**Background**
Pilots who film indoors and close to people need a small camera drone that can touch a wall or a person without harm. We are a specialist maker selling through dealers, who also fit spares. The product is a ducted FPV cinewhoop quadcopter: four guarded propellers, flown through video goggles.

**Goals**
- Use 2.5-inch (63 mm) propellers. A wall or a body against the craft's side must not reach them.
- Carry 150 g, battery and stripped action camera together.
- Give thrust of twice the loaded weight in 5 s bursts.
- Hover on 80 W at 14.8 V, for at least 6 minutes on an 850 mAh pack.
- Keep motor vibration out of the picture. The pilot sets the camera anywhere from 10° to 30° upward.
- Be visible from both sides in the dark.
- Stay flyable after meeting a wall at 3 m/s.
- Let users change propellers with a hand tool, without opening the craft.

**Constraints**
- Packed size: 190 x 190 x 55 mm. Mass without battery: 230 g.
- Battery: four-cell lithium pack with an XT30 plug, held by a 20 mm strap.
- Video set: camera 20 mm wide, with two M2 threads 16 mm apart on each side; transmitter 33.5 x 33.5 x 13 mm, 10 W, with M2 holes on a 25.5 mm square; two aerials on 3.4 mm stalks, which must keep their set angle at 100 km/h.
- Dealers' spares must fit: motors with four M2 threads on a 9 mm circle, and control boards with holes on a 25.5 mm square.
- Settings are made over USB-C.
- Use is indoors or in dry weather.
- Volume is 5,000 a year. This is an upper-range product: cost matters, but after safety and picture.

The designer's answer:

**What the rotors must do**

1. **Thrust.** I estimate the craft at 205 g. With 150 g on board it weighs 0.355 x 9.81 = 3.5 N, so the burst needs 7.0 N. I rate the rotors at 8.3 N together, or 2.1 N each.

2. **Motor.** I choose a 1404 outrunner of 3,650 rpm/V, which gives 60 / (2π x 3,650) = 2.6 mN m per ampere. I estimate 32 A for the full 8.3 N. That is 8 A or 0.021 N m a motor, against 0.026 N m rated at 10 A.

3. **Hover power.** Four 63 mm discs sweep 0.0125 m². The ideal power for 3.5 N is 3.5^1.5 / √(2 x 1.2 x 0.0125) = 38 W. Video and lights take 14 W of the 80 W, so the drive must be 57% efficient. That is demanding and has to be measured. But the 32 A above predict 32 x (3.5/8.3)^1.5 = 8.8 A or 130 W, so 144 W with video and lights. A thriftier propeller and motor must be sought on the thrust stand; if none reaches 80 W, would the buyer accept a shorter flight?

**Propellers below the deck**

4. **Pusher layout.** Propellers above their motors would blow their fast wash onto the arms. I hang the motors under one flat deck, so the arms stand in the slower inflow. Thrust then pushes each bell against its lower bearing, and the shaft clip only carries the rotor's weight. The price is that the blades run about 3 mm above the floor.

5. **Deck.** It is 2.5 mm aluminium 7075-T6. If a front diagonal strut, 5.9 mm wide at its root, carried 2.1 N alone at 34 mm, the stress would be 71 N mm / 6.1 mm³ = 12 MPa. Carbon laminate for this and the bottom plate would save about 20 g together, and 130 x (1 - (335/355)^1.5) = 11 W in hover. Aluminium keeps to 230 g by my estimate, but carbon stays open while hover is missed.

**One guard that is also the hull**

6. **Guard.** Four separate rings would need their own joints to the hull. One polycarbonate moulding makes the ducts, feet, electronics bay and tail tray. The bores are 66 mm, which leaves 1.5 mm at the blade tips. Each outer band has a channel for a light strip, which shines out through the smoke-tinted wall.

7. **Rotor spacing.** Rotors stand 92 mm apart across and 77 mm along. The ducts curve away from each other at mid-craft, and the 36 mm wide control board fits there.

**A nose between the front ducts**

8. **Transmitter on edge.** Laid flat between the ducts, it needs 33.5 mm plus casing and play, with a 36.2 mm duct lip radius on each side. That puts the rotors 111 mm apart and the craft at 189 mm wide, only 1 mm inside the limit. On edge it fits a casing 16.6 mm wide between the rotors. Its top stays open for air and for its port.

9. **The whole nose floats.** Soft mounts for the 16 g camera alone are the alternative. On the same rubber, the complete nose of about 50 g has a natural frequency lower by √(50/16) = 1.8. Four silicone bushes in the bottom plate carry it, with 0.8 mm of room to the frame. Shoulder screws with 5 mm heads cannot pull through the 4 mm holes.

10. **Camera tilt.** Two 3 mm aluminium side plates are bonded into the cheeks. The upper screws are the pivot and clamp the angle; the lower ones run in slots from 8° to 35°. At 10 g the camera asks for 0.016 kg x 98 m/s² x 10 mm = 16 N mm. I expect the clamp to hold over 50 N mm, still to be tested.

11. **Aerials.** Upright aerials would not pack within 55 mm, so each holder turns 70° between stops. At 100 km/h the air pushes with about 0.14 N at 45 mm, or 6 N mm. A hard O-ring presses the hub against its screw head with some 40 N. At a friction of 0.28 that holds 40 x 0.28 x (2.25 + 1.8) = 45 N mm.

**Power and leads**

12. **Battery.** The pack lies on a rubber pad on the deck. Its strap passes through two slots and between the deck and the control board. The XT30 stands in the tail, shut in between two ledges of the guard and a lip of the cap.

13. **Plug current.** The XT30 is rated at 15 A, with 30 A peak. Twice the weight takes about 32 x (7.0/8.3)^1.5 = 25 A, and video and lights add 14 / 14.8 = 1 A. The full 8.3 N would ask for 32 + 1 = 33 A, so the processor holds the draw to 30 A for 10 s, then eases back to 15 A.

14. **Wiring.** A 16 AWG pair runs from the plug to the control board, with a 470 µF capacitor across it. Three 24 AWG leads from each motor run under a strut and over the lowered bay wall. A nine-core lead serves the tail board, which carries USB-C, a receiver socket, the buzzer and the lights' plug.

**Making 5,000 a year**

- Guard, canopy, tail cap and aerial holders: injection moulded polycarbonate. Their four moulds are still to be priced against the volume. The holder's slanted bore is drilled afterwards.
- Motor, bottom and side plates: milled from 7075-T6 sheet and black anodised, so changing an outline needs no tool.
- Battery pad: laser-cut from self-adhesive EPDM.
- Boards: FR4, placed and reflowed.
- Bought: motors, propellers, video set, light strips, warning labels, plug, capacitor, rubber mounts, O-rings, screws, nuts and 20 brass inserts. The screws have nylon patches, since liquid thread-locker would craze the polycarbonate.

**Assembly and service**

1. Screw the motors under the deck, solder their leads to the control board and hang it on its grommets.
2. Set the guard's inserts, then fit the light strips and the tail board, and plug in the lights.
3. Screw deck and guard together. Stand the plug on its ledges and close the cap over it.
4. Build the nose complete and slide it into the deck's fork from the front.
5. Solder the battery leads to the control board, plug in the other leads, pull the bushes into the bottom plate, and screw it to guard and nose.
6. Stick on the pad and the two warning labels, and fit the propellers from below.

**Check against the brief**

| Target | Verdict |
|---|---|
| Propellers shielded at the side | Met at rest: closed ducts stand 5 to 14.7 mm above the floor, the tips run at about 5.6 to 9.6 mm. Not shown under a push, which must not use up the 1.5 mm gap |
| 150 g carried | To be tested with the thrust; the pad and the strap slots are there for it |
| Twice the weight for 5 s | To be tested; a 30 A limit leaves the rotors 29 A, or 8.3 x (29/32)^(2/3) = 7.8 N, and 7.8 / 3.5 = 2.2 by the estimated thrust |
| Hover on 80 W | Missed by the estimate, 144 W; a thriftier propeller and motor must be found and tested |
| 6 minutes | Missed by the estimate: 14.8 x 0.85 x 0.8 / 144 h = 4.2 min; the new drive must bring the draw to 100 W, to be tested |
| Steady picture | To be tested |
| Camera 10° to 30° | Met: 8° to 35° |
| Visible from both sides | Met: one 2 W strip a side, shining outward from both ducts |
| Wall at 3 m/s | To be tested |
| Propeller change | Met: two hex screws each, from below |
| 190 x 190 x 55 mm packed | Met: 170 wide, 171 long with the camera fully up, 46 high with aerials folded |
| 230 g | To be weighed; the estimate is about 205 g, above my own goal of 189 g |
| Battery, strap, video set, spares, USB-C | Met: XT30 plug, 21 mm strap slots, camera holes 16 mm apart, transmitter and board holes at 25.5 mm, motor holes on 9 mm, USB-C opening 9.4 x 3.7 mm |
| Aerials at 100 km/h | To be tested; 45 against 6 N mm calculated |
| Dry use | Met; the motors are unsealed |
| Cost | Not costed; parts, moulds and assembly must be priced before release |

**Weak spots, accepted where no change is named**

- Fingers can still reach the blades from above and below. Grilles fine enough to stop a fingertip would take thrust that the hover lacks, so the manual and a label on one foot at each side of the guard, 19 x 8.4 mm with 1.4 mm capitals, warn users to pull the pack before reaching in, and never to catch the craft or fly it over heads. A warning stops no finger: grilles must be tried with the thriftier drive, and the buyer asked about any opening left.
- The camera's hood stands 1 to 6 mm ahead of the cheeks, depending on tilt, so it meets a wall first in a head-on hit. The cheeks must reach at least 6 mm further forward, clear of the view; that isn't in the model yet.
- A blow that bends a duct in by 1.5 mm touches the blades. A wall at 3 m/s gives 0.5 x 0.355 x 3² = 1.6 J; the bending must be worked out, and the duct stiffened or its bore widened if they touch.
- Full thrust, with video and lights, asks for 3 A more than the plug's peak rating. The processor eases the throttle at 30 A, so the last 0.5 N of the rated 8.3 N can't be used; twice the weight needs only 26 A.
- Changing a motor means taking off the bottom plate, the nose and the deck, and unsoldering the battery leads or freeing their plug from under the tail cap, because the motor's leads are soldered on the board's upper face. Solder eyes on the lower face must be tried.

The model that follows doesn't have a thriftier drive. That holds up its release until the thrust stand shows 80 W or the buyer accepts a shorter flight.

design.py (build123d, millimetres) builds the pieces and their assembly, and ends with product, the parts list, where each made piece names the folder of its shop programs. Its other words: bodies: what moves as one, the first standing still; joins: how the copies of a body hold; joints: a tree, each at 0 in the pose drawn; holds_by: the pair that keeps a setting, or hand, or load; stops: copies that meet at the end of a range; cables: drawn only; order: each copy with the way it comes from, and how far; show: about six seconds of the product at work; carries: the load of its use; yearly: how many are made in a year; spec: the ratings, loads, sizes and flows of such a product; drives: what moves each axis; tools: tool points with their payload; balances: it walks, flies, swims or balances. Part 1 of 2:

FILE: design.py
"""C2501: a guarded 2.5-inch pusher quadcopter with a digital video unit. The nose points to -y, the craft's left is +x."""
from functools import cache
from math import atan2, cos, degrees, radians, sin, sqrt, tan

from build123d import *


# ---- Layout
MOTOR_X, MOTOR_Y = 46, 38.5  # 120 on the diagonal
DECK = 26.5  # top of the motor plate
PLATE_T, BOTTOM_T, BEVEL = 2.5, 2, 0.3
UNDER_DECK = DECK - PLATE_T
BELLY = 5  # lower edge of the ducts, top of the bottom plate
DRAFT = 0.6
LEAN = tan(radians(DRAFT))
M2, M2_CLEAR, M2_SINK = 2, 2.2, 4.5
INSERT_D, INSERT_L, BOSS_D = 3, 3, 5.4
NOSE_POST, REAR_POST, TAIL_POST = (11.5, -25), (8.8, 48.3), (8.8, 58.7)
RING_POST, BAY_POST = (16.9, -59.9), (15.6, -18.6)  # short posts for the bottom plate
NOSE_POST_FOOT = 18  # the nose posts hang on the bay's walls, and the video unit's screws pass under them
FLOAT = 0.8  # the nose may move so far on its dampers, in any direction, before it meets the frame
STACK_Y, STACK_PITCH = 3.4, 25.5  # the 25.5 mm whoop pattern

# ---- Guard
BORE_R, DUCT_R, LIP_R, RING_R = 33, 34.3, 36.2, 39
RING_TOP, RING_UNDER, FLARE_Z, PARTING = 14.7, 8.9, 9, 13.7
FLARE = [(BORE_R - 0.3, FLARE_Z - 1.5), (BORE_R + 0.75, 12.4, 7), (35.3, RING_TOP)]
WAIST_R, SKIRT_Z, SKIRT_T = 24, 6.1, 1.3
WAIST_X = MOTOR_X + sqrt((RING_R + WAIST_R) ** 2 - MOTOR_Y**2)
WAIST_ANGLE = degrees(atan2(MOTOR_Y, WAIST_X - MOTOR_X))
CHANNEL_R, CHANNEL_W, CHANNEL_Z, CHANNEL_END, CHANNEL_LEAD_IN = 36.95, 1.5, 10, 143, 0.25  # the light strip's channel
STRIP_W, STRIP_T = 4, 1.1
STRIP_END, STRIP_WAY_Y = CHANNEL_END - 6, 61.6  # the strip's leads enter the bay through a notch
FOOT_ANGLE, FOOT_W, FOOT_TOP_W = 54.5, 20, 25
LABEL_Z, LABEL_HALF, LABEL_T = (1.2, 9.6), 14, 0.2  # the warning label on a foot, below the light: its edges, half its angle, its thickness
BAY_X, BAY_R, BAY_FRONT, BAY_REAR, WALL = 22, 34.7, -31, 64, 1.4
TAIL_X, TAIL_END, TRAY_Z, TRAY_FLOOR, TRAY_TOP = 12.5, 77.8, 9.8, 10.8, 16.5
WIRE_GAP = (-17, 18.5, 22)  # the side walls end lower here, for the motor leads
STRAP_GAP_Z = 20.2  # and lower still under the strap slots, where they slope inward
NOSE_GAP_X, TAIL_CORNER = 13.9, 1  # the rings' bands end here beside the nose
BRIDGE_W, WAIST_WEB_X, COVE_X, WEB_BLEND = 3.6, 65.2, 26.4, 1.8
USB_X, USB_Y, AUX_X, AUX_Y, PORT_Z = 3.7, 77.6, -5.7, 77.2, 12.75
TAIL_BOARD_POST = (8.4, 65.6)

# ---- Motor plate; corners are (x, y, radius) of the left half
MOTOR_PCD, SHAFT_HOLE, PAD_TIP, PAD_CORNER = 9, 5, 8.2, 2.2
FORK_X = 8.8
PLATE_EDGE = [(7.3, -14.3, 1), (7.3, -22.2, 0.5), (FORK_X, -22.2, 0.8), (FORK_X, -30.8, 0.4), (10, -30.8, 0.8), (10.6, -33, 0.8), (MOTOR_X - PAD_TIP - 0.2, 0.2 - MOTOR_Y, 2),  # nose fork, front strut
              (MOTOR_X, -MOTOR_Y - PAD_TIP, PAD_CORNER), (MOTOR_X + PAD_TIP, -MOTOR_Y, PAD_CORNER), (46.4, -30.7, 1.5), (44.1, -30.7, 1.5), (26, -12, 4),  # front pad, diagonal strut
              (26, 12.5, 4), (44.2, 30.7, 1.5), (46.4, 30.7, 1.5), (MOTOR_X + PAD_TIP, MOTOR_Y, PAD_CORNER), (MOTOR_X, MOTOR_Y + PAD_TIP, PAD_CORNER),  # rear arm and pad
              (38.2, 38.9, 1.5), (38.2, 36.7, 1.5), (32.8, 31.3, 3), (12.3, 47.6, 3), (12.3, 54.5, 1)]  # rear strut, tail
FRONT_WINDOW = [(15.5, -29, 1), (15.5, -24.5, 1.5), (20.9, -15.3, 1.2), (43, -35.6, 1.7)]
REAR_WINDOW = [(19.9, 17.2, 1.2), (31, 27.9, 2), (11.5, 38.9, 1.5)]
STRAP_SLOT, STRAP_AT = (21, 3.3), (20.9, 4)
SIDE_POCKET = [(4.3, STACK_Y, 1), (12.6, -4.5, 1), (15, -4.5, 1), (15, 11.3, 1), (12.6, 11.3, 1)]
FRONT_POCKET = [(8.6, -10.4, 1), (8.6, -6.2, 1), (0, -0.6, 1)]
TICK, TICK_AT, POCKET_DEPTH = (3.2, 1), (9.4, 7.9), 0.5

BOTTOM_EDGE = [(19.6, -62.5, 1.5), (19.6, -59.2, 1), (12.4, -46, 25), (12.4, -31, 25), (21.2, -15, 4), (21.2, 15, 4), (12.2, 31, 25), (12.2, 46, 25), (14.5, 58, 2), (10.5, 62.5, 2)]
VENT_W, VENT_PITCH, VENTS = 3.2, 5.5, [(STACK_Y + 1, 28, 6), (37.5, 13, 6)]  # two groups: y, length, count

# ---- Battery pad
PAD_T = 1
PAD_EDGE = [(0, 0.5, 0.8), (6.2, -3.6, 0.7), (8, -2, 0.7), (3.1, STACK_Y, 1.5), (8, 8.7, 0.7), (6.3, 10.2, 0.5), (2.6, 7.9, 0.3), (2.2, 8.7, 0.3), (8.8, 13, 0.8), (8.8, 17.1, 0.6), (3, 17.1, 0.8),
            (3, 19, 0.8), (8.8, 19, 0.6), (8.8, 24.8, 0.7), (13.2, 24, 1.2), (4.2, 45.8, 1), (2, 45.8, 0.8), (2, 30.5, 1.4)]
PAD_SLOTS = [(0, STACK_Y, 6.6, 37), (0, 8.5, 2.6, 0), (5, 13.3, 4, 36), (0, 18.1, 2.4, 0), (5.5, 28, 6.4, -45)]  # x, y, length, angle
PAD_SLOT_W, PAD_EYE = 1, (2.7, 22.4, 2.6)

# ---- Canopy; corners are (y, z, radius) from the side
SOLE_Z, FOOT_Z, LEG_Z = 8, 11.2, BELLY + FLOAT  # two legs a side carry the video unit, and a foot behind it joins them
CANOPY_EDGE = [(-23.8, 41.7, 1.5), (-71.5, 38, 3), (-83.2, 28.6, 0.4), (-80.6, 24.6, 0), (-87.8, 19.2, 3.5), (-79.3, 3, 3.5), (-66, 6.1, 1), (-62, SOLE_Z, 0), (-55.2, SOLE_Z, 0),  # roof, cheek
               (-54.6, LEG_Z, 0.8), (-48.6, LEG_Z, 1.5), (-48, 12.4, 2), (-38, 21, 3), (-30.6, 21, 1.5), (-29.4, LEG_Z, 1.5), (-22.8, LEG_Z, 1), (-21.4, SOLE_Z, 0),  # legs
               (-14.4, SOLE_Z, 0), (-14.45, FOOT_Z, 0), (-20.2, FOOT_Z, 1), (-23.4, 21, 3), (-23.4, 27, 1), (-24.8, 30, 2), (-20.2, 36, 1)]  # foot, rear edge
CANOPY_PLAN = [(8.3, -14), (8.3, -36), (10.6, -53), (11.3, -58), (12.5, -61.5), (12.5, -90)]
CANOPY_SHOULDER, CANOPY_SLOPE = (9, 38), 0.3  # the flanks lean in toward the roof
FLANK_X, CHEEK_IN, CHEEK_X, BAY_IN, NECK_IN = 8.3, 10.5, CANOPY_PLAN[-1][0], 6.55, 7.6
ROOF_REAR, ROOF_FRONT, ROOF_T = -54.3, -74.5, 1.4
HOOD_LIP, HOOD_CORNER = -75.2, 1.8  # the camera's opening has round upper corners
ROOF_SLOPE = degrees(atan2(CANOPY_EDGE[0][1] - CANOPY_EDGE[1][1], CANOPY_EDGE[0][0] - CANOPY_EDGE[1][0]))
PANEL_AT, PANEL = (-62.8, 38.65), (13.6, 16.4)
FLANK_WINDOW = [(-53.2, 28.4, 0.6), (-47.8, 21.4, 0.8), (-26, 33.4, 0.4)]
FLANK_RECESS = [(-54.6, 29.4, 0.6), (-48.2, 20.2, 0.6), (-55.3, 11, 1), (-55.3, 5, 0), (-30, 5, 0), (-30, 33.9, 0)]
FORK_RECESS = [(-32, 5), (-32, DECK + 1, 1), (-10, DECK + 1), (-10, 5)]  # the flank is thinner where it passes the motor plate
FLANK_GROOVE = [(-50.5, 31.6, 0.4), (-33, 35, 0.3), (-33, 36.2, 0.3), (-50.5, 34.2, 0.4)]
BROW, BROW_X, RIM_X = [(-82.3, 27.2, 0), (-78.2, 21.2, 0.5), (-69, 27.2, 0)], 13.5, 13.2
BROW_GROOVE = [(-77.2, 23.6, 0.3), (-69.9, 28.6, 0.3), (-70.4, 29.3, 0.3), (-77.7, 24.3, 0.3)]
CHEEK_PANEL = [(-81.6, 22.2, 0.6), (-86.1, 18.8, 2.4), (-78.6, 4.5, 2.4), (-72.5, 5.9, 0.4), (-76, 7.2, 1.5), (-80.1, 10.2, 2), (-81.8, 19.6, 0.8), (-80.2, 20.8, 0.3)]  # sunk within a bead
RIM = [(-77.6, 22.7, 0.4), (-76.6, 21.2, 0), (-66, 20, 0), (-59.8, 15.4, 0), (-58.1, 16.3, 0.4), (-66.7, 30, 2.2)]
REAR_BAR_Y = -23.4
REAR_BAR = [(-21.9, 35.2), (-15, 35.2), (-15, 39), (REAR_BAR_Y, 39), (REAR_BAR_Y, 37.7), (-21.9, 36.2)]
REAR_FOOT = [(-19.85, SOLE_Z - 1), (-10, SOLE_Z - 1), (-10, FOOT_Z + 1), (-19.95, FOOT_Z + 1)]
SEAT_Z = 10.4  # the bay is narrowest here, where the legs lie on the video unit
FRONT_DAMPER, REAR_DAMPER, DAMPER_BOSS = (10.5, -58.6), (4.6, -17.1), (5, 4.4)  # boss: width, height
DAMPER_D, DAMPER_WAIST, DAMPER_LIP, DAMPER_SQUEEZE = 5.5, 4, 1, 0.1  # a rubber bush through the bottom plate
DAMPER_HEAD = (5, 1.3)  # the head of its shoulder screw is wider than the plate's hole
DAMPER_SEAT = (6, 1)  # its lower flange is sunk in the plate, so that the frame takes a hard landing
DAMPER_WEB = BOTTOM_T - DAMPER_SEAT[1]

# ---- Camera, side plates, video unit
PIVOT = (-67.7, 25.3)
CAMERA_W, CAMERA_HOLES, TILT, TILT_MIN, TILT_MAX = 20, 16, 18, 8, 35  # DJI O4 Pro side faces: two M2, 16 apart
LENS_AT, LENS_D = 15.8, 15
SIDE_X, SIDE_T, SIDE_PLAY = CAMERA_W / 2, 3, 0.1  # the plates lie on the camera; the play is their bond line
SIDE_EDGE = [(-67.2, 28.2, 1.4), (-80.6, 19.3, 0.8), (-79, 10.8, 2), (-75, 8, 3), (-68.3, 7, 1), (-67.3, 9.9, 1), (-62.3, 11.9, 0.8), (-59.2, 15.8, 0.8)]
SIDE_NOTCHES, NOTCH_D, KEY_TAILS = [(-80.1, 16.8), (-61, 13.7)], 2.2, [(-1.5, 0.7), (1, -0.3)]
SIDE_HOLES = [(-75.7, 17.4), (-73.7, 14.5), (-70.8, 16.6), (-69, 17.5)]  # for 19 mm analogue cameras
SIDE_ARC = [(-74.4, 20.4), (-72.7, 20.5), (-71, 19.8)]
SIDE_POCKETS = [[(-69.2, 21.7, 0.55), (-61.2, 16.2, 0.55), (-66, 23.4, 0.55)], [(-71, 13.6, 0.55), (-68.4, 11.2, 0.55), (-63, 13.4, 0.55), (-63.6, 15.6, 0.55), (-67, 15.4, 0.55)]]
SIDE_POCKET_DEPTH = 0.4
UNIT, UNIT_W, UNIT_AT = 33.5, 13, (-38.85, 20.6)
UNIT_WINDOW = (UNIT_W + 2 * FLOAT + 0.2, UNIT + 2 * FLOAT, 1.4)  # in the bottom plate

# ---- Antennas
HUB_AT, HUB_X, HUB_D, HUB_T = (-57, 23.2), 11.5, 8.4, 3.1
SLEEVE_D, SLEEVE_L, STALK_D, STALK_FROM, STALK_PLAY, SLEEVE_SLIT = 6, 10.3, 3.5, 4.4, 0.1, 1.2
SPLAY, RAKE, FOLD = 32, 35, 35  # outward; backward
SHOULDER, SHOULDER_HEAD, HUB_PLAY = (2.5, 2.5), (4.5, 1.3), 0.2  # the pivot screw tightens on its insert, and the hub turns on its shoulder
HUB_WEB, WELL_R = SHOULDER[1] - HUB_PLAY, SHOULDER_HEAD[0] / 2 + 0.1
RING, RING_SEAT = (3, 1.5), (6.5, 0.9)  # the hard O-ring is squeezed to 1.1; it presses the hub against the screw's head with some 40 N, and holds 45 N mm
LEAD_BORE = 2.7  # it passes the antenna lead's U.FL plug
STOP_R, STOP_HALF, STOP_H = 3.1, 45, 1.6  # a lug on the canopy, in a gap of the hub

# ---- Tail cap and battery plug
CAP_FRONT, CAP_WALL, CAP_KNEE = 55, 1.3, 18.7
CAP_TOP = [(TAIL_END, TRAY_TOP), (TAIL_END - 0.05, CAP_KNEE), (70.8, DECK, 1.5)]
CAP_UNDER = [(CAP_FRONT + 0.05, DECK, 0.6), (CAP_FRONT, UNDER_DECK), (BAY_REAR - 0.1, UNDER_DECK, 1.5), (BAY_REAR + 0.1, TRAY_TOP)]
CAP_RIBS, CAP_RIB_PITCH, HORN_W = 9, 2.1, 2.6
CAP_POCKETS = [[(65.6, 17.6, 0.4), (75.4, 17.6, 0.4), (65.6, 24, 0.4)], [(66.4, 24.9, 0.4), (75.8, 18.8, 0.3), (70, 26.6, 0.5)]]
XT30, XT30_Y, XT30_Z, XT30_PITCH = (10.2, 5.2, 10.7), 62.3, 15.4, 5  # Amass XT30U-M
XT30_SOCKET, XT30_CUP = 6, 3  # depth of its mouth, length of its solder cups
LEAD_WAY_Z = 6.6  # between the ledges the tray's floor slopes down at 45 degrees to this height, for the leads
PLUG_LIP, PLUG_COLLAR = 0.45, 1.3  # the cap's lip lies on the plug's rim, and holds it down on two ledges of the guard
LEDGE = [(4.1, 59.9), (7.2, 59.4), (9.2, 61.2), (8.6, 61.7), (5.5, 61.7), (5.5, 64.8), (4.1, 64.8)]
SHIELD_X = 5.3  # a wall of the cap stands between the plug's sleeved solder cups and the tail board

# ---- Motors (1404) and propellers (63 mm); z from the floor
BASE_Z, TUBE_D, TUBE_Z, SHAFT_D = 21.3, 5.4, 13.6, 1.5
STATOR_D, STATOR_H, STATOR_Z, TEETH, MAGNETS = 14, 4, 14.6, 12, 14
BELL_D, BELL_Z, BELL_TOP, YOKE_D = 19.2, 11.8, 19, 17.9
BEARING, BEARING_Z = (1.5, 4, 2), (13.6, 20.6)  # 681X
CLIP_Z = BEARING_Z[1] + BEARING[2] + 0.05
PROP_D, PROP_Z, PROP_HUB, PROP_HOLES = 63, 5, (8.6, 5), 5  # T-mount: 1.5 bore, two M2 5 apart
BLADE = [(3, 5.6, 44, 0, 1.3), (8, 11.4, 38, 1.3, 1.1), (13, 14, 33, 2, 0.9), (20, 14, 26, 0.7, 0.8), (26, 13, 22, -1.2, 0.7), (32, 12, 19, -2.8, 0.6)]  # radius, chord, angle, sweep, thickness
ROTORS = {"front left": (1, -1, 1, 95), "front right": (-1, -1, -1, 96), "rear left": (1, 1, -1, 113), "rear right": (-1, 1, 1, 24)}  # side, end, hand, blade angle

# ---- Boards
BOARD_Z, BOARD_T = 17.8, 1.6  # the battery strap passes between its parts and the deck
GROMMET, GROMMET_FREE, GROMMET_WAIST = (4.4, 1.4), (1.6, 5.1), 3  # diameter and short flange as squeezed; both flanges free
BOARD_EDGE = [(14.5, -19.6, 2), (18, -14, 2), (18, 17, 3), (13, 25, 3), (10.2, 35.5, 10), (10.2, 43.2, 2)]
PHASE_X, PHASE_REACH = (10.2, 6.1, 2), 21.3  # the motors' solder eyes, in a row at each end
BATTERY_PAD, CAPACITOR_Y, BOARD_PLUG_X = (6.7, 39.8), 31.4, 14.4
TAIL_BOARD, TAIL_BOARD_Y, TAIL_BOARD_Z = (21.6, 13.2, 1), 69.8, 14.4
BOARD_NOTCH, BOARD_TONGUE = (5.8, 66.6), (7.6, 77.1)  # clear of the battery plug: x, y; under the receiver socket: width, y
HARNESS_Y, STRIP_SOCKET = 67.8, (-6.05, 71.1)


def anticlockwise(corners):
    return corners if sum(a[0] * b[1] - a[1] * b[0] for a, b in zip(corners, corners[1:] + corners)) > 0 else corners[::-1]


def outline(corners):
    """A face through corners (x, y) or (x, y, radius), each rounded by its radius."""
    corners = anticlockwise(corners)
    points, edges, ends = [Vector(c[0], c[1]) for c in corners], [], []
    for k, corner in enumerate(corners):
        p, r = points[k], corner[2] if len(corner) > 2 else 0
        a, b = (points[k - 1] - p).normalized(), (points[(k + 1) % len(points)] - p).normalized()
        half = radians(a.get_angle(b)) / 2
        ends.append((p + a * r / tan(half), p + (a + b).normalized() * (r / sin(half) - r), p + b * r / tan(half)) if r else (p, p, p))
    for k, (start, middle, end) in enumerate(ends):
        if (start - ends[k - 1][2]).length > 1e-5:
            edges.append(Edge.make_line(ends[k - 1][2], start))
        if (start - end).length > 1e-5:
            edges.append(Edge.make_three_point_arc(start, middle, end))
    return Face(Wire(edges))


def inset(corners, by):
    """The corners of an outline that lies so much further in."""
    corners, out = anticlockwise(corners), []
    for before, c, after in zip(corners[-1:] + corners, corners, corners[1:] + corners):
        a, b = (Vector(p[1] - q[1], q[0] - p[0]).normalized() for p, q in ((before, c), (c, after)))
        move = (a + b) * (by / (1 + a.dot(b)))
        out.append((c[0] + move.X, c[1] + move.Y, *c[2:]))
    return out


def flipped(corners):
    return [(-c[0], *c[1:]) for c in reversed(corners)]


def both(half):
    """The corners of a left half, followed by those of the right."""
    return half + [c for c in flipped(half) if c[0]]


def pair(x, y):
    return [(x, y), (-x, y)]


def polar(radius, angle, about=(0, 0)):
    return about[0] + radius * cos(radians(angle)), about[1] + radius * sin(radians(angle))


def prism(plane, corners, amount, taper=0, both_ways=False):
    """An outline extruded from a plane; taper draws its sides in by that angle."""
    if taper:
        far = plane.offset(amount) * outline(inset(corners, abs(amount) * tan(radians(taper))))
        return Solid.make_loft([(plane * outline(corners)).outer_wire(), far.outer_wire()], ruled=True)
    return Solid.extrude(plane.offset(-amount * both_ways) * outline(corners), plane.z_dir * amount * (1 + both_ways))


def turned(corners, about=(0, 0), start=0, end=360):
    """A section (radius, z) revolved about an upright axis."""
    section = Pos(*about) * Rot(0, 0, start) * (Plane.XZ * outline(corners))
    return Solid.revolve(section, end - start, Axis((*about, 0), (0, 0, 1)))


def pin(at, d, z0, z1):
    """A drafted round from z0, where it has the diameter d, narrowing toward z1."""
    return turned([(0, z0), (d / 2, z0), (d / 2 - LEAN * abs(z1 - z0), z1), (0, z1)], at)


MOTORS = [(side * MOTOR_X, end * MOTOR_Y) for side, end, _, _ in ROTORS.values()]
STACK = [(x * STACK_PITCH / 2, STACK_Y + y * STACK_PITCH / 2) for y in (-1, 1) for x in (1, -1)]
BOTTOM_SCREWS = pair(*RING_POST) + pair(*BAY_POST) + pair(*TAIL_POST)
DAMPERS = pair(*FRONT_DAMPER) + pair(*REAR_DAMPER)
CENTRE = (MOTOR_X, MOTOR_Y)
LOW = (Align.CENTER, Align.CENTER, Align.MIN)


# ================================================================ Guard

def bore(at):
    return turned([(0, BELLY - 1), (BORE_R - LEAN, BELLY - 1), (BORE_R + LEAN * (DECK - BELLY), DECK), (0, DECK)], at)


def channel():
    """The light strip's channel round one ring and half the waist, with a lead-in at its mouth."""
    w0, w1 = CHANNEL_W / 2 - 0.05, CHANNEL_W / 2 + 0.02
    wall = [(w0, CHANNEL_Z), (w1, RING_TOP - 0.4), (w1 + CHANNEL_LEAD_IN, RING_TOP + 0.1), (w1 + CHANNEL_LEAD_IN, RING_TOP + 1)]
    section = [(CHANNEL_R + w, z) for w, z in both(wall)]
    return [turned(section, CENTRE, -WAIST_ANGLE, CHANNEL_END), in_waist(section)]


def in_waist(section, angle=WAIST_ANGLE):
    return turned([(RING_R + WAIST_R - c[0], *c[1:]) for c in section], (WAIST_X, 0), 180 - angle, 180)


def waist_window():
    """The channel is wider at the waist, where a finger presses the strip home."""
    return in_waist([(CHANNEL_R - 2.1, PARTING), (CHANNEL_R, PARTING), (CHANNEL_R, RING_TOP + 1), (CHANNEL_R - 2.2, RING_TOP + 1)], 21)


def web_blend(x, way):
    """The round corner between a web's edge at x and the duct's lip; the opening lies that way along x."""
    lip = lambda x, r: (x, MOTOR_Y - sqrt(r**2 - (x - MOTOR_X) ** 2))
    edge, root = x + way * 0.1, x - way * 0.5
    corner, tip = lip(edge, LIP_R), lip(edge + way * 2 * WEB_BLEND, LIP_R - 0.15)
    return prism(Plane.XY.offset(PARTING), [(root, 0), (edge, 0), (*corner, WEB_BLEND), tip, (tip[0], tip[1] + 0.5), (root, corner[1] + 0.6)], RING_TOP - PARTING)


def ring_quarter():
    """One duct with its outer band, foot and skirt, and its share of the webs."""
    outer = lambda z: RING_R - LEAN * (PARTING - z)
    band = [(DUCT_R - 0.3, RING_UNDER), (outer(RING_UNDER), RING_UNDER), (RING_R, PARTING), (RING_R - 0.05, RING_TOP, 0.6), (DUCT_R - 0.3, RING_TOP)]
    skirt = [(outer(0) - SKIRT_T + 0.15, 0), (outer(0), 0), (outer(RING_UNDER), RING_UNDER), (RING_R - SKIRT_T - 0.1, RING_UNDER)]
    radial = lambda angle: Plane((*polar(30, angle, CENTRE), 0), x_dir=(*polar(1, angle + 90), 0), z_dir=(*polar(1, angle), 0))
    foot = both([(FOOT_W / 2, 0, 2.5), (FOOT_TOP_W / 2, RING_UNDER, 4), (FOOT_TOP_W, RING_UNDER), (FOOT_TOP_W, RING_TOP)])
    ramp = [(-12, SKIRT_Z), (-1.6, SKIRT_Z, 3), (1.4, RING_UNDER, 3), (12, RING_UNDER), (12, 20), (-12, 20)]
    with BuildPart() as p:
        add(turned([(BORE_R - 1, BELLY), (DUCT_R, BELLY), (DUCT_R + 0.1, FLARE_Z + 0.5), (LIP_R, PARTING), (LIP_R - 0.03, RING_TOP), (BORE_R - 1, RING_TOP)], CENTRE))
        beside_nose = [(NOSE_GAP_X + 0.1, BELLY), (100, BELLY), (100, DECK), (NOSE_GAP_X + 0.15, DECK), (NOSE_GAP_X, PARTING)]
        add([turned(band, CENTRE, -WAIST_ANGLE, 160) & prism(Plane.XZ, beside_nose, 100, both_ways=True), in_waist(band)])
        add(turned(skirt, CENTRE, FOOT_ANGLE - 30, FOOT_ANGLE + 30) & prism(radial(FOOT_ANGLE), foot, 12))
        deep = [(r, max(z, SKIRT_Z)) for r, z in [(skirt[3][0] + 0.08, 0), (outer(SKIRT_Z), 0), *skirt[2:]]]
        add([turned(deep, CENTRE, -WAIST_ANGLE, -15), in_waist(deep), turned(deep, CENTRE, -15, 5) & prism(radial(-5), ramp, 12)])
        # web at the waist, bridge between the ducts, and the cove that runs up the bay's side wall
        across = lambda corners, y: prism(Plane.XZ.offset(-y), corners, y)
        add(across([(WAIST_WEB_X, RING_TOP), (WAIST_WEB_X + 0.1, PARTING - 1.2), (69, PARTING - 1.2), (69, RING_TOP)], 13))
        x0, x1 = MOTOR_X - BRIDGE_W / 2, MOTOR_X + BRIDGE_W / 2
        add(across([(x0, RING_TOP), (x0, PARTING), (x1 - 1.5, PARTING), (x1 - 1.35, BELLY), (x1 - 0.15, BELLY), (x1, RING_TOP)], 5.2))
        add(across([(BAY_X - 0.5, 18.5), (BAY_X - 0.5, PARTING - 0.7), (COVE_X, PARTING - 0.7), (COVE_X + 0.05, RING_TOP), (BAY_X + 0.3, RING_TOP, 3.4), (BAY_X - 0.2, 18.5)], 17))
        add([web_blend(COVE_X, 1), web_blend(x0, -1), web_blend(x1, 1), web_blend(WAIST_WEB_X, -1)])
        add(turned([(0, FLARE[0][1]), *FLARE, (37.5, 20), (0, 20)], CENTRE), mode=Mode.SUBTRACT)
        add(channel(), mode=Mode.SUBTRACT)
        add(waist_window(), mode=Mode.SUBTRACT)
    return p.part


BAY_PLAN = both([(BAY_X, BAY_FRONT), (BAY_X, 24), (15, 38.5), (13.4, 42), (TAIL_X, 48), (TAIL_X, BAY_REAR)])


@cache
def bay_room():
    """The room between the ducts, open at the top, at the bottom and toward the nose."""
    x, rear = BAY_X - WALL - 0.15, TAIL_X - WALL - 0.15
    with BuildPart() as p:
        add(prism(Plane.XY.offset(BELLY - 1), both([(x, BAY_FRONT - 0.3), (x, 24), (13, 38.5), (rear, 41), (rear, BAY_REAR - WALL)]), DECK - BELLY + 1, -DRAFT))
        add([pin(at, 2 * BAY_R, BELLY - 2, DECK + 1) for at in MOTORS], mode=Mode.SUBTRACT)
    return p.part


@cache
def tray_room():
    x, end = TAIL_X - WALL - 0.1, TAIL_END - 1.2
    tongue = [(AUX_X + a * (BOARD_TONGUE[0] / 2 + 0.2), y) for a, y in ((1, end - 1), (1, BOARD_TONGUE[1] + 0.1), (-1, BOARD_TONGUE[1] + 0.1), (-1, end - 1))]
    with BuildPart() as p:
        add(prism(Plane.XY.offset(TRAY_FLOOR), both([(x, BAY_REAR - 3), (x, end)]), DECK - TRAY_FLOOR, -DRAFT))
        add(prism(Plane.XY.offset(TAIL_BOARD_Z - 0.1), tongue, TRAY_TOP - TAIL_BOARD_Z + 1, -DRAFT))
        wall, rise = BAY_REAR - WALL, TRAY_TOP - LEAD_WAY_Z
        slope = prism(Plane.YZ, [(wall - 1, LEAD_WAY_Z - 1), (wall + rise, TRAY_TOP), (wall - 1, TRAY_TOP)], x, both_ways=True)
        add(slope & prism(Plane.XY.offset(BELLY), both([(LEDGE[0][0], wall - 2), (LEDGE[0][0], end)]), TRAY_TOP - BELLY, -DRAFT))
    return p.part


def ports():
    """Openings of the USB-C socket (8.94 x 3.26) and the JST SH socket, drafted for a slide."""
    face = Plane((0, TAIL_END - 2, PORT_Z), x_dir=(-1, 0, 0), z_dir=(0, 1, 0))
    window = lambda x, w, h, r: prism(face, [(-x + a * w / 2, b * h / 2, r) for a, b in ((1, 1), (-1, 1), (-1, -1), (1, -1))], 3, -DRAFT)
    return [window(USB_X, 9.4, 3.7, 1.5), window(AUX_X, 6.5, 3.7, 0.3)]


def notch(plane, w, h, length):
    """A round-topped notch in a wall's lower edge."""
    return prism(plane, [(-w / 2 - 0.06, -1), (w / 2 + 0.06, -1), (w / 2, h, w / 2 - 0.1), (-w / 2, h, w / 2 - 0.1)], length, both_ways=True)


def strip_drop():
    """The slot in the channel's floor through which the strip's leads leave."""
    return turned([(CHANNEL_R + a * 0.65, z) for a, z in ((-1, RING_UNDER), (1, RING_UNDER), (1, CHANNEL_Z), (-1, CHANNEL_Z))], CENTRE, STRIP_END + 0.5, CHANNEL_END - 0.2)


@cache
def make_guard():
    quarter = ring_quarter()
    with BuildPart() as rings:
        add(quarter)
        mirror(about=Plane.XZ)
        blend = [(TAIL_X - 0.5, 51), (18.5, 64.5), polar(RING_R - 0.1, 138, CENTRE), (TAIL_X + 0.2, 60.4, 1.6), (TAIL_X - 0.2, BAY_REAR - 0.2), (TAIL_X - 0.5, BAY_REAR - 0.2)]
        add(prism(Plane.XY.offset(RING_UNDER), blend, RING_TOP - RING_UNDER, DRAFT))
        add(pin(RING_POST, BOSS_D, RING_UNDER + 0.1, BELLY))
        add(channel()[0], mode=Mode.SUBTRACT)
        add(strip_drop(), mode=Mode.SUBTRACT)
        mirror(about=Plane.YZ)
    with BuildPart() as p:
        # bay walls and the tail's tray
        for to in (UNDER_DECK, BELLY):
            add(prism(Plane.XY.offset(PARTING), BAY_PLAN, to - PARTING, DRAFT))
        for to in (TRAY_TOP, BELLY):
            add(prism(Plane.XY.offset(PARTING), both([(TAIL_X, 60), (TAIL_X, TAIL_END, TAIL_CORNER)]), to - PARTING, DRAFT))
        under_tray = prism(Plane.YZ, [(BAY_REAR, BELLY - 1), (BAY_REAR + 0.05, BELLY + 1), (68, TRAY_Z, 3), (80, TRAY_Z), (80, BELLY - 1)], 14, both_ways=True)
        add(under_tray, mode=Mode.SUBTRACT)
        add(rings.part)
        add([bore(at) for at in MOTORS] + [bay_room(), tray_room()], mode=Mode.SUBTRACT)
        y0, y1, z = WIRE_GAP
        add(prism(Plane.YZ, [(y0, z), (y1, z), (y1 + 0.5, DECK), (y0 - 0.5, DECK)], 24, both_ways=True), mode=Mode.SUBTRACT)
        slope = [(BAY_X - 2, STRAP_GAP_Z - 1.2), (BAY_X + 1, STRAP_GAP_Z + 0.6), (BAY_X + 1, DECK), (BAY_X - 2, DECK)]
        add([prism(Plane.XZ.offset(-STRAP_AT[1]), corners, STRAP_SLOT[0] / 2, both_ways=True) for corners in (slope, flipped(slope))], mode=Mode.SUBTRACT)
        add(prism(Plane.YZ, [(BAY_REAR - 2, DECK), (BAY_REAR - 2, UNDER_DECK), (BAY_REAR - 0.3, UNDER_DECK, 1.5), (BAY_REAR - 0.1, TRAY_TOP), (70, TRAY_TOP), (70, DECK)], 14, both_ways=True), mode=Mode.SUBTRACT)
        # posts, cored through, with seats for the inserts
        posts = [(NOSE_POST, BOSS_D, NOSE_POST_FOOT, UNDER_DECK), (REAR_POST, BOSS_D + 0.3, BELLY, UNDER_DECK), (TAIL_POST, BOSS_D + 0.3, BELLY, UNDER_DECK),
                 (BAY_POST, BOSS_D, BELLY, BELLY + INSERT_L + 1), (TAIL_BOARD_POST, BOSS_D, TRAY_FLOOR - 0.5, TAIL_BOARD_Z)]
        add([pin(at, *sizes) for post, *sizes in posts for at in pair(*post)])
        for side in (1, -1):  # two ledges carry the battery plug, and ribs tie the posts to the walls
            add(prism(Plane.XY.offset(BELLY), [(side * x, y) for x, y in LEDGE], XT30_Z - BELLY, DRAFT) - under_tray)
            x, y = TAIL_BOARD_POST
            tie = [(LEDGE[-1][0] + 0.6, y - BOSS_D / 2 + 0.1), (TAIL_X - 0.8, y - BOSS_D / 2 + 0.1), (TAIL_X - 0.8, y + BOSS_D / 2 - 0.1), (x, y + BOSS_D / 2 - 0.1), (LEDGE[-1][0] + 0.6, y - 1.4)]
            add(prism(Plane.XY.offset(TRAY_FLOOR - 0.5), [(side * a, b) for a, b in tie], TAIL_BOARD_Z - TRAY_FLOOR + 0.5, DRAFT))
            add(prism(Plane.XY.offset(NOSE_POST_FOOT), [(side * x, y) for x, y in ((11, -27.5), (13.9, -28.6), (15.9, -23.4), (12.4, -22.6))], UNDER_DECK - NOSE_POST_FOOT, DRAFT))
        add(post_cores(), mode=Mode.SUBTRACT)
        # notches for cable ties and for the light strips' leads
        add([notch(Plane.YZ.offset(side * x).shift_origin((side * x, 0, BELLY)), 2.2, 3.6, 2) for side in (1, -1) for x in (BAY_X - 0.7, MOTOR_X + 1)], mode=Mode.SUBTRACT)
        add([notch(Plane.YZ.offset(side * TAIL_X).shift_origin((side * TAIL_X, STRIP_WAY_Y, BELLY)), 1.9, 2.8, 1.9) for side in (1, -1)], mode=Mode.SUBTRACT)
        add(ports(), mode=Mode.SUBTRACT)
    return p.part


def post_cores():
    r, clear, out = INSERT_D / 2, 1.25, []
    head = [(clear + 0.1, UNDER_DECK - INSERT_L), (r, UNDER_DECK - INSERT_L), (r, UNDER_DECK), (0, UNDER_DECK)]
    foot = [(0, BELLY), (r, BELLY), (r, BELLY + INSERT_L), (clear + 0.05, BELLY + INSERT_L)]
    out += [turned([(0, BELLY), (clear + 0.08, BELLY), (clear, PARTING - 2), *head], at) for at in pair(*REAR_POST)]
    out += [turned([*foot, (clear, PARTING - 2), *head], at) for at in pair(*TAIL_POST)]
    out += [turned([*foot, (clear, BELLY + INSERT_L + 1), (0, BELLY + INSERT_L + 1)], at) for at in pair(*BAY_POST) + pair(*RING_POST)]
    out += [turned([(0, NOSE_POST_FOOT), (clear, NOSE_POST_FOOT), *head], at) for at in pair(*NOSE_POST)]
    seat = TAIL_BOARD_Z - INSERT_L
    return out + [turned([(0, seat - 0.8), (clear, seat - 0.8), (clear, seat), (r, seat), (r, TAIL_BOARD_Z), (0, TAIL_BOARD_Z)], at) for at in pair(*TAIL_BOARD_POST)]


# ================================================================ Plates

MOTOR_SCREWS = [polar(MOTOR_PCD / 2, angle, at) for at in MOTORS for angle in (0, 90, 180, 270)]
DECK_SCREWS = STACK + pair(*NOSE_POST) + pair(*REAR_POST)


@cache
def motor_plate_sketch():
    with BuildSketch() as s:
        add(outline(both(PLATE_EDGE)))
        add([outline(w) for half in (FRONT_WINDOW, REAR_WINDOW) for w in (half, flipped(half))], mode=Mode.SUBTRACT)
        with Locations(pair(*STRAP_AT)):
            SlotOverall(*STRAP_SLOT, rotation=90, mode=Mode.SUBTRACT)
        with Locations(MOTORS):
            Circle(SHAFT_HOLE / 2, mode=Mode.SUBTRACT)
    return s.sketch


@cache
def motor_plate_pockets():
    with BuildSketch() as s:
        add([outline(SIDE_POCKET), outline(flipped(SIDE_POCKET)), outline(both(FRONT_POCKET))])
        for side in (1, -1):
            for end in (1, -1):
                with Locations((side * TICK_AT[0], STACK_Y + end * TICK_AT[1])):
                    SlotOverall(*TICK, rotation=side * end * 43)
    return s.sketch


def make_motor_plate():
    with BuildPart() as p:
        extrude(motor_plate_sketch(), PLATE_T)
        chamfer(p.edges().group_by(Axis.Z)[-1], BEVEL)
        extrude(Pos(0, 0, PLATE_T) * motor_plate_pockets(), -POCKET_DEPTH, mode=Mode.SUBTRACT)
        with Locations(Plane.XY.offset(PLATE_T)):
            with Locations(MOTOR_SCREWS):
                Hole(M2_CLEAR / 2)
            with Locations(DECK_SCREWS):
                CounterSinkHole(M2_CLEAR / 2, M2_SINK / 2 + 0.05, counter_sink_angle=90)
    return p.part


@cache
def bottom_plate_sketch():
    with BuildSketch() as s:
        add(outline(both(BOTTOM_EDGE)))
        with Locations((0, UNIT_AT[0])):
            RectangleRounded(*UNIT_WINDOW, mode=Mode.SUBTRACT)
        for y, length, count in VENTS:
            with Locations((0, y)), GridLocations(0, VENT_PITCH, 1, count):
                SlotOverall(length, VENT_W, mode=Mode.SUBTRACT)
    return s.sketch


def make_bottom_plate():
    """Its bevelled face goes outward."""
    with BuildPart() as p:
        extrude(bottom_plate_sketch(), BOTTOM_T)
        chamfer(p.edges().group_by(Axis.Z)[-1], BEVEL)
        with Locations(BOTTOM_SCREWS):
            Hole(M2_CLEAR / 2)
        with Locations(Plane.XY.offset(BOTTOM_T)), Locations(DAMPERS):
            CounterBoreHole(DAMPER_WAIST / 2, DAMPER_SEAT[0] / 2, DAMPER_SEAT[1])
    return p.part


def make_battery_pad():
    with BuildPart() as p:
        with BuildSketch():
            add(outline(both(PAD_EDGE)))
            for x, y, length, angle in PAD_SLOTS:
                for side in (1, -1):
                    with Locations((side * x, y)):
                        SlotOverall(length, PAD_SLOT_W, rotation=side * angle, mode=Mode.SUBTRACT)
            with Locations(pair(*PAD_EYE[:2])):
                Circle(PAD_EYE[2] / 2, mode=Mode.SUBTRACT)
        extrude(amount=PAD_T)
    return p.part


def tilt_slot(width):
    """The curved slot in which the camera's lower screw runs, in the canopy's y and z."""
    with BuildSketch(mode=Mode.PRIVATE) as s:
        SlotArc(Edge.make_three_point_arc(*(polar(CAMERA_HOLES, -90 - a, PIVOT) for a in (TILT_MIN, TILT, TILT_MAX))), width)
    return s.sketch


@cache
def side_plate_blank(more=0):
    with BuildSketch() as s:
        add(outline(inset(SIDE_EDGE, -more)))
        with Locations(SIDE_NOTCHES):
            Circle(NOTCH_D / 2 - more, mode=Mode.SUBTRACT)
    return s.sketch


@cache
def side_plate_sketch():
    with BuildSketch() as s:
        add(side_plate_blank())
        add(tilt_slot(SHOULDER[0] + 0.2), mode=Mode.SUBTRACT)
        SlotArc(Edge.make_three_point_arc(*SIDE_ARC), M2, mode=Mode.SUBTRACT)
        with Locations(SIDE_HOLES):
            Circle(M2 / 2, mode=Mode.SUBTRACT)
        for a, b in zip(SIDE_HOLES, SIDE_HOLES[1:]):  # slits as wide as the smallest cutter
            SlotArc(Edge.make_line(a, b), 1, mode=Mode.SUBTRACT)
    return s.sketch


TO_PIVOT = Pos(-PIVOT[0], -PIVOT[1])


def make_side_plate():
    """Flat, with its origin on the pivot hole; pocketed on both faces, so that it fits either cheek."""
    with BuildPart() as p:
        extrude(TO_PIVOT * side_plate_sketch(), SIDE_T)
        Hole(M2_CLEAR / 2)
        for z in (0, SIDE_T - SIDE_POCKET_DEPTH):
            extrude([Pos(0, 0, z) * TO_PIVOT * outline(c) for c in SIDE_POCKETS], SIDE_POCKET_DEPTH, mode=Mode.SUBTRACT)
    return p.part


# ================================================================ Canopy

UNIT_SCREWS = [(UNIT_AT[0] + end * STACK_PITCH / 2, UNIT_AT[1] - STACK_PITCH / 2) for end in (-1, 1)]  # the video unit's two lower holes
unit_seat_x = lambda y: FLANK_X if y < FORK_RECESS[0][0] else FORK_X - FLOAT
ROOF = Plane((0, *PANEL_AT), x_dir=(1, 0, 0), z_dir=(0, -sin(radians(ROOF_SLOPE)), cos(radians(ROOF_SLOPE))))
hood_z = lambda y: CANOPY_EDGE[1][1] + (y - CANOPY_EDGE[1][0]) * (CANOPY_EDGE[2][1] - CANOPY_EDGE[1][1]) / (CANOPY_EDGE[2][0] - CANOPY_EDGE[1][0])
shoulder_x = lambda z: CANOPY_SHOULDER[0] + (CANOPY_SHOULDER[1] - z) * CANOPY_SLOPE


@cache
def canopy_room():
    """The video unit's bay and the camera's room. Where the bay is open, it widens upward from the legs' seats; under the roof and the rear bar it widens downward."""
    lengthwise = lambda half, y0, y1: prism(Plane.XZ.offset(-y1), both(half), y1 - y0)
    bay = lambda waist, y0, y1: lengthwise([(BAY_IN + LEAN * (waist + 5), -5), (BAY_IN, waist), (BAY_IN + LEAN * (50 - waist), 50)], y0, y1)
    with BuildPart() as nose:
        add(prism(Plane.XY.offset(-5), both([(NECK_IN + 0.45, ROOF_REAR - 1.4), (NECK_IN + 0.45, -60.2), (CHEEK_IN + 0.35, -61.8), (CHEEK_IN + 0.35, -100)]), 60, DRAFT))
        add(lengthwise([(20, -5), (shoulder_x(10) - 1.4, 10), (shoulder_x(50) - 1.4, 50)], -100, -50), mode=Mode.INTERSECT)
    with BuildPart() as p:
        add([bay(PANEL_AT[1], -100, ROOF_REAR), bay(SEAT_Z, ROOF_REAR, REAR_BAR_Y), bay(REAR_BAR[4][1], REAR_BAR_Y, -10)])
        add(nose.part)
    return p.part


def hub_sector(half, r0, r1):
    """A sector on the side of the hub that faces away from the sleeve."""
    with BuildSketch(mode=Mode.PRIVATE) as s:
        add(outline([(0, 0), polar(10, 180 - half), (-12, 0), polar(10, 180 + half)]))
        Circle(r1, mode=Mode.INTERSECT)
        Circle(r0, mode=Mode.SUBTRACT)
    return s.sketch

@cache
def make_canopy():
    side = lambda x: Plane.YZ.offset(x)
    half_box = lambda corners, x0, x1: prism(side(x0), corners, x1 - x0)
    rear, crown, tip = (Vector(c[:2]) for c in CANOPY_EDGE[:3])
    with BuildPart() as lean:  # the leaning flank, rounded where it meets the roof
        add(half_box([tuple(rear + (rear - crown) * 0.2)[:2], CANOPY_EDGE[1], tuple(tip + (tip - crown) * 0.45)[:2], (-90, 0), (-12, 0)], 0, 14))
        add(prism(Plane.XZ.offset(10), [(0, 0), (14, 0), (14, 20), (shoulder_x(22.5), 22.5), (shoulder_x(45), 45), (0, 45)], 90), mode=Mode.INTERSECT)
        fillet([e for e in lean.edges() if min((e @ 0).X, (e @ 1).X) > 5 and e.center().Z > 29 and e.center().Y < -20], 0.9)
    with BuildPart() as p:
        add(half_box(CANOPY_EDGE, 0, 14))
        add(prism(Plane.XY, [(0, -90), (0, -14), *CANOPY_PLAN], 45), mode=Mode.INTERSECT)
        # the brow, and a raised rim round the top and rear of the side plate
        add(half_box(BROW, CHEEK_IN + 1, BROW_X))
        add(lean.part, mode=Mode.INTERSECT)
        add(half_box(RIM, CHEEK_IN + 0.5, RIM_X))
        # the front damper's boss
        (x, y), r = FRONT_DAMPER, DAMPER_BOSS[0] / 2
        add(prism(Plane.XY.offset(SOLE_Z), [(x - 1, y - r), (x + r, y - r, r - 0.1), (x + r, y + r, r - 0.1), (x - 1, y + r)], DAMPER_BOSS[1]))
        # the room inside leaves the roof, the rear bar and the foot
        with BuildPart(mode=Mode.PRIVATE) as room:
            add(canopy_room())
            under = lambda y: PANEL_AT[1] + (y - PANEL_AT[0]) * tan(radians(ROOF_SLOPE)) - ROOF_T
            add(half_box([(ROOF_REAR, 45), (ROOF_REAR, under(ROOF_REAR)), (-71, under(-71)), (ROOF_FRONT, 33.8), (ROOF_FRONT - 1.2, 35.4), (ROOF_FRONT - 1.2, 45)], -14, 14), mode=Mode.SUBTRACT)
            corner = [(5, HOOD_LIP + 1), (5, HOOD_LIP), (9.1, HOOD_LIP, HOOD_CORNER), (9.7, HOOD_LIP - 2.6), (11, HOOD_LIP - 2.6), (11, HOOD_LIP + 1)]
            add(prism(Plane.XY, corner, 45) & half_box([(y, hood_z(y) + dz) for y, dz in ((-73, 1), (-73, -1.5), (-80, -1.5), (-80, 1))], 0, 14), mode=Mode.SUBTRACT)
            add([half_box(REAR_BAR, -14, 14), half_box(REAR_FOOT, -14, 14)], mode=Mode.SUBTRACT)
        # flank: recess, window and groove
        add(half_box(FLANK_RECESS, FLANK_X, 14), mode=Mode.SUBTRACT)
        add(half_box(FORK_RECESS, FORK_X - FLOAT, 14), mode=Mode.SUBTRACT)
        add(half_box(FLANK_WINDOW, 5, 14), mode=Mode.SUBTRACT)
        add(half_box(FLANK_GROOVE, FLANK_X - 0.4, 14), mode=Mode.SUBTRACT)
        # cheek: a sunk panel, the brow's groove, and the side plate's window with a pear-shaped key in each notch
        add(half_box(CHEEK_PANEL, CHEEK_X - 0.3, 14), mode=Mode.SUBTRACT)
        skin = prism(Plane.XZ.offset(60), [(CHEEK_X - 0.2, 22), (15, 22), (15, 31), (shoulder_x(31) - 0.4, 31), (CHEEK_X - 0.2, 25.7)], 20)
        add(half_box(BROW_GROOVE, 10, 14) & skin, mode=Mode.SUBTRACT)
        for (y, z), (dy, dz) in zip(SIDE_NOTCHES, KEY_TAILS):
            with BuildSketch(side(CHEEK_IN + 1)):
                with Locations((y, z)):
                    Circle(NOTCH_D / 2)
                SlotArc(Edge.make_line((y, z), (y + dy, z + dz)), 1.3)
            extrude(amount=SIDE_X + SIDE_T - CHEEK_IN - 1)
        extrude(side(SIDE_X) * side_plate_blank(SIDE_PLAY), 5, mode=Mode.SUBTRACT)
        # antenna hub: seat, stop lug and insert hole
        hub = side(HUB_X).shift_origin((HUB_X, *HUB_AT))
        seat = HUB_D / 2 + 0.2
        extrude(hub * Face(Wire.make_circle(seat)), -2.6)
        with Locations(hub):
            Cylinder(seat + 0.1, 3, align=LOW, mode=Mode.SUBTRACT)
        extrude(hub * Rot(0, 0, 90 - RAKE) * hub_sector(STOP_HALF, STOP_R + 0.25, seat - 0.05), STOP_H)
        with Locations(hub):
            CounterBoreHole(M2_CLEAR / 2, INSERT_D / 2, INSERT_L, 5)
        add(room.part, mode=Mode.SUBTRACT)
        # holes for the video unit's screws, and seats for the dampers' inserts
        with Locations([side(FLANK_X).shift_origin((FLANK_X, *at)) for at in UNIT_SCREWS]):
            Hole(M2_CLEAR / 2, 3)
        with Locations([Plane((*at, SOLE_Z), z_dir=(0, 0, -1)) for at in (FRONT_DAMPER, REAR_DAMPER)]):
            CounterBoreHole(M2_CLEAR / 2, INSERT_D / 2, INSERT_L, INSERT_L + 0.7)
        mirror(about=Plane.YZ)
        # the roof's panel: a plinth, a groove round it, a rib and four dimples
        with BuildSketch(ROOF.offset(-0.3)):
            RectangleRounded(*PANEL, 1.6)
        extrude(amount=0.8, taper=20)
        with BuildSketch(ROOF.offset(0.5)):
            RectangleRounded(PANEL[0] - 1.7, PANEL[1] - 1.7, 0.8)
            RectangleRounded(PANEL[0] - 2.9, PANEL[1] - 2.9, 0.3, mode=Mode.SUBTRACT)
            for a in (1, -1):
                for b in (1, -1):
                    with Locations((a * 3.7, b * 4.9)):
                        SlotOverall(2.4, 1, rotation=a * b * 45)
        extrude(amount=-0.25, mode=Mode.SUBTRACT)
        with BuildSketch(ROOF.offset(0.5)):
            SlotOverall(8, 1.2)
        extrude(amount=0.3, taper=20)
    return p.part


SLEEVE = Plane((0, 0, HUB_T), x_dir=(0, 1, 0), z_dir=(cos(radians(SPLAY)), 0, sin(radians(SPLAY))))


def make_antenna_holder(drilled=True):
    """The hub turns about z; the sleeve leans toward +x."""
    bore_r = (SHOULDER[0] + HUB_PLAY) / 2
    with BuildPart() as p:
        Cylinder(HUB_D / 2, HUB_T, align=LOW)
        with Locations(SLEEVE):
            Cylinder(SLEEVE_D / 2, SLEEVE_L, align=LOW)
        add(prism(Plane.XZ, [(0, HUB_T), (1.2, HUB_T + 5), (-5, HUB_T + 5), (-5, HUB_T)], HUB_D, both_ways=True), mode=Mode.SUBTRACT)
        with BuildPart():
            Cylinder(HUB_D / 2, 8, align=LOW)
            add(prism(Plane.XZ, [(0, HUB_T - 1), (5, HUB_T - 1), (5, HUB_T + 5 * tan(radians(SPLAY))), (0, HUB_T)], SLEEVE_D / 2 - 0.02, both_ways=True), mode=Mode.INTERSECT)
        with Locations(SLEEVE), Locations((0, 1, 1.5)):  # the slit along the sleeve's outer side
            Box(SLEEVE_SLIT, SLEEVE_D, SLEEVE_L, align=(Align.CENTER, Align.MIN, Align.MIN), mode=Mode.SUBTRACT)
        if drilled:
            r, point = LEAD_BORE / 2, (STALK_D - LEAD_BORE) / 2 / tan(radians(59))
            add(SLEEVE * turned([(0, 1.5 - r / tan(radians(59))), (r, 1.5), (r, STALK_FROM - point), (STALK_D / 2, STALK_FROM), (STALK_D / 2, SLEEVE_L), (0, SLEEVE_L)]), mode=Mode.SUBTRACT)
        add(turned([(0, 0), (RING_SEAT[0] / 2, 0), (RING_SEAT[0] / 2, RING_SEAT[1]), (bore_r, RING_SEAT[1]), (bore_r, HUB_WEB), (WELL_R, HUB_WEB), (WELL_R + 0.1, 10), (0, 10)]), mode=Mode.SUBTRACT)
        extrude(hub_sector(STOP_HALF + FOLD, STOP_R, HUB_D), STOP_H, mode=Mode.SUBTRACT)
    return p.part


# ================================================================ Tail cap

def xt30_plan(grow=0):
    w, h = XT30[0] / 2 + grow, XT30[1] / 2 + grow
    return [(w, -h, 0.3), (w, h, 0.3), (-w + 1.3, h), (-w, h - 1.3), (-w, -h + 1.3), (-w + 1.3, -h)]


def plug_room():
    """The plug's pocket, open below, and the window in the lip through which the pack's plug enters."""
    rim = Plane((0, XT30_Y, XT30_Z + XT30[2]))
    return prism(rim, xt30_plan(0.1), -13, -DRAFT) + prism(rim.offset(1.5), xt30_plan(-PLUG_LIP), -2, -DRAFT)


@cache
def cap_room():
    with BuildPart() as p:
        add(prism(Plane.YZ, [(60, 10), (TAIL_END - CAP_WALL + 0.1, 10), (TAIL_END - CAP_WALL - 0.05, CAP_KNEE - 0.6), (70.9, UNDER_DECK), (60, UNDER_DECK)], 14, both_ways=True))
        add(prism(Plane.XY.offset(10), both([(TAIL_X - CAP_WALL - 0.2, 50), (TAIL_X - CAP_WALL - 0.2, 85)]), 20, DRAFT), mode=Mode.INTERSECT)
    return p.part


@cache
def make_tail_cap():
    with BuildPart() as p:
        add(prism(Plane.YZ, CAP_TOP + CAP_UNDER, TAIL_X))
        add(prism(Plane.YZ.offset(TAIL_X - HORN_W), [(62, DECK - 0.5), (75, CAP_KNEE), (TAIL_END - 0.05, CAP_KNEE), (70.6, 28.7, 0.8), (65, DECK, 8), (62, DECK)], HORN_W))
        add(prism(Plane.XY.offset(TRAY_TOP), both([(TAIL_X - 0.03, 50), (TAIL_X - 0.03, TAIL_END + 0.05, TAIL_CORNER)]), 14, DRAFT), mode=Mode.INTERSECT)
        for corners in CAP_POCKETS:
            add(prism(Plane.YZ.offset(TAIL_X - 0.5), corners, 1), mode=Mode.SUBTRACT)
        mirror(about=Plane.YZ)
        # ribs down the slope
        with BuildPart(mode=Mode.PRIVATE) as rib:
            with BuildLine(Plane.YZ) as path:
                FilletPolyline((67.4, DECK - 1), (70.75, DECK - 0.45), (TAIL_END - 0.75, CAP_KNEE + 0.15), radius=1.5)
            with BuildSketch(Plane(path.line @ 0, z_dir=path.line % 0)):
                Circle(0.85)
            sweep(path=path.line)
        with GridLocations(CAP_RIB_PITCH, 0, CAP_RIBS, 1):
            add(rib.part)
        add(cap_room(), mode=Mode.SUBTRACT)
        # the battery plug's socket: a raised rim, a collar behind the plug, and the wall that shields its solder cups
        x, y = XT30[0] / 2 + PLUG_COLLAR, XT30[1] / 2 + PLUG_COLLAR
        with BuildSketch(Plane.XY.offset(DECK)), Locations((0, XT30_Y)):
            RectangleRounded(2 * x, 2 * y, 1.8)
        extrude(amount=0.4, taper=30)
        under = Plane((0, XT30_Y, UNDER_DECK))
        add(prism(under, both([(x, 0), (x, y)]), -2.8, DRAFT))
        add(prism(under, both([(SHIELD_X, XT30[1] / 2 + 0.1), (SHIELD_X, y)]), TAIL_BOARD_Z - UNDER_DECK, DRAFT))
        add(plug_room(), mode=Mode.SUBTRACT)
        with Locations(Plane.XY.offset(DECK + 0.5)), Locations(pair(*TAIL_POST)):
            CounterSinkHole(M2_CLEAR / 2, M2_SINK / 2 + 0.55, 3.5, 90)
    return p.part


# ================================================================ Circuit boards (bare)

def make_control_board():
    with BuildPart() as p:
        extrude(outline(both(BOARD_EDGE)), BOARD_T)
        with Locations(STACK):
            Hole(GROMMET_WAIST / 2)
    return p.part


def make_tail_board():
    with BuildPart() as p:
        x, front, rear = TAIL_BOARD[0] / 2, TAIL_BOARD_Y - TAIL_BOARD[1] / 2, TAIL_BOARD_Y + TAIL_BOARD[1] / 2
        (notch_x, notch_y), (width, tip) = BOARD_NOTCH, BOARD_TONGUE
        half = [(notch_x, notch_y, 1), (notch_x, front, 0.5), (x, front, 1)]
        tongue = [(AUX_X + width / 2 + 0.7, rear, 1), (AUX_X + width / 2 - 0.3, tip, 0.5), (AUX_X - width / 2, tip, 0.5), (-x, rear - 1, 1)]
        with BuildSketch():
            add(outline([*half, (x, rear, 1), *tongue, *flipped(half)]))
        extrude(amount=TAIL_BOARD[2])
        with Locations(pair(*TAIL_BOARD_POST)):
            Hole(M2_CLEAR / 2)
    return p.part


# ================================================================ Motor 1404 (bought, drawn part by part)

def make_motor_base():
    with BuildPart() as p:
        with BuildSketch(Plane.XY.offset(BASE_Z)):
            RectangleRounded(10.2, 10.2, 2, rotation=45)
            with PolarLocations(MOTOR_PCD / 2, 4):
                Circle(M2 / 2, mode=Mode.SUBTRACT)
        extrude(amount=UNDER_DECK - BASE_Z)
        add(turned([(0, TUBE_Z), (TUBE_D / 2, TUBE_Z), (TUBE_D / 2, STATOR_Z + STATOR_H), (3.1, STATOR_Z + STATOR_H), (3.1, BASE_Z), (0, BASE_Z)]))
        seat, step = BEARING[1] / 2, BEARING[1] / 2 - 0.35
        add(turned([(0, TUBE_Z), (seat, TUBE_Z), (seat, TUBE_Z + BEARING[2]), (step, TUBE_Z + BEARING[2]), (step, BEARING_Z[1]), (seat, BEARING_Z[1]), (seat, UNDER_DECK), (0, UNDER_DECK)]), mode=Mode.SUBTRACT)
    return p.part


@cache
def make_motor_stator():
    with BuildPart() as p:
        with BuildSketch(Plane.XY.offset(STATOR_Z)):
            Circle(STATOR_D / 2)
            Circle(STATOR_D / 2 - 0.55, mode=Mode.SUBTRACT)
            with PolarLocations(STATOR_D / 2, TEETH, 180 / TEETH):
                Rectangle(2, 0.6, mode=Mode.SUBTRACT)
            with PolarLocations(4.9, TEETH):
                Rectangle(3.6, 0.9)
            Circle(3.4)
            Circle(TUBE_D / 2, mode=Mode.SUBTRACT)
        extrude(amount=STATOR_H)
    return p.part


def make_motor_winding():
    """Twelve coils, joined by the ring of their cross-overs."""
    with BuildPart() as coil:
        for k in range(4):
            with BuildSketch(Plane.YZ.offset(3.5 + 0.7 * k).shift_origin((3.5 + 0.7 * k, 0, STATOR_Z + STATOR_H / 2))):
                RectangleRounded(width := 1.6 + 0.36 * k, STATOR_H + (1.7, 2.1, 2.0, 1.6)[k], 0.42 * width)
                Rectangle(0.9, STATOR_H, mode=Mode.SUBTRACT)
            extrude(amount=0.7)
    with BuildPart() as p:
        with PolarLocations(0, TEETH):
            add(coil.part)
        add(turned([(3.2, STATOR_Z + STATOR_H + 0.05), (3.8, STATOR_Z + STATOR_H + 0.05), (3.8, STATOR_Z + STATOR_H + 0.6), (3.2, STATOR_Z + STATOR_H + 0.6)]))
    return p.part


def make_motor_bell():
    hub = PROP_Z + PROP_HUB[1]
    with BuildPart() as p:
        add(turned([(SHAFT_D / 2, hub), (4.3, hub), (4.3, BELL_Z - 0.4), (BELL_D / 2, BELL_Z, 0.8), (BELL_D / 2, BELL_TOP, 0.2), (YOKE_D / 2, BELL_TOP), (YOKE_D / 2, 12.8), (4, 12.6), (4, 13.1), (1.1, 13.1), (1.1, TUBE_Z), (SHAFT_D / 2, TUBE_Z)]))
        with Locations((0, 0, BELL_Z)), PolarLocations(6.6, 6):  # cooling vents
            Cylinder(1.7, 4, mode=Mode.SUBTRACT)
        with Locations([(x, y, BELL_Z) for x, y in pair(PROP_HOLES / 2, 0)]):
            Cylinder(M2 / 2, 5, mode=Mode.SUBTRACT)
    return p.part
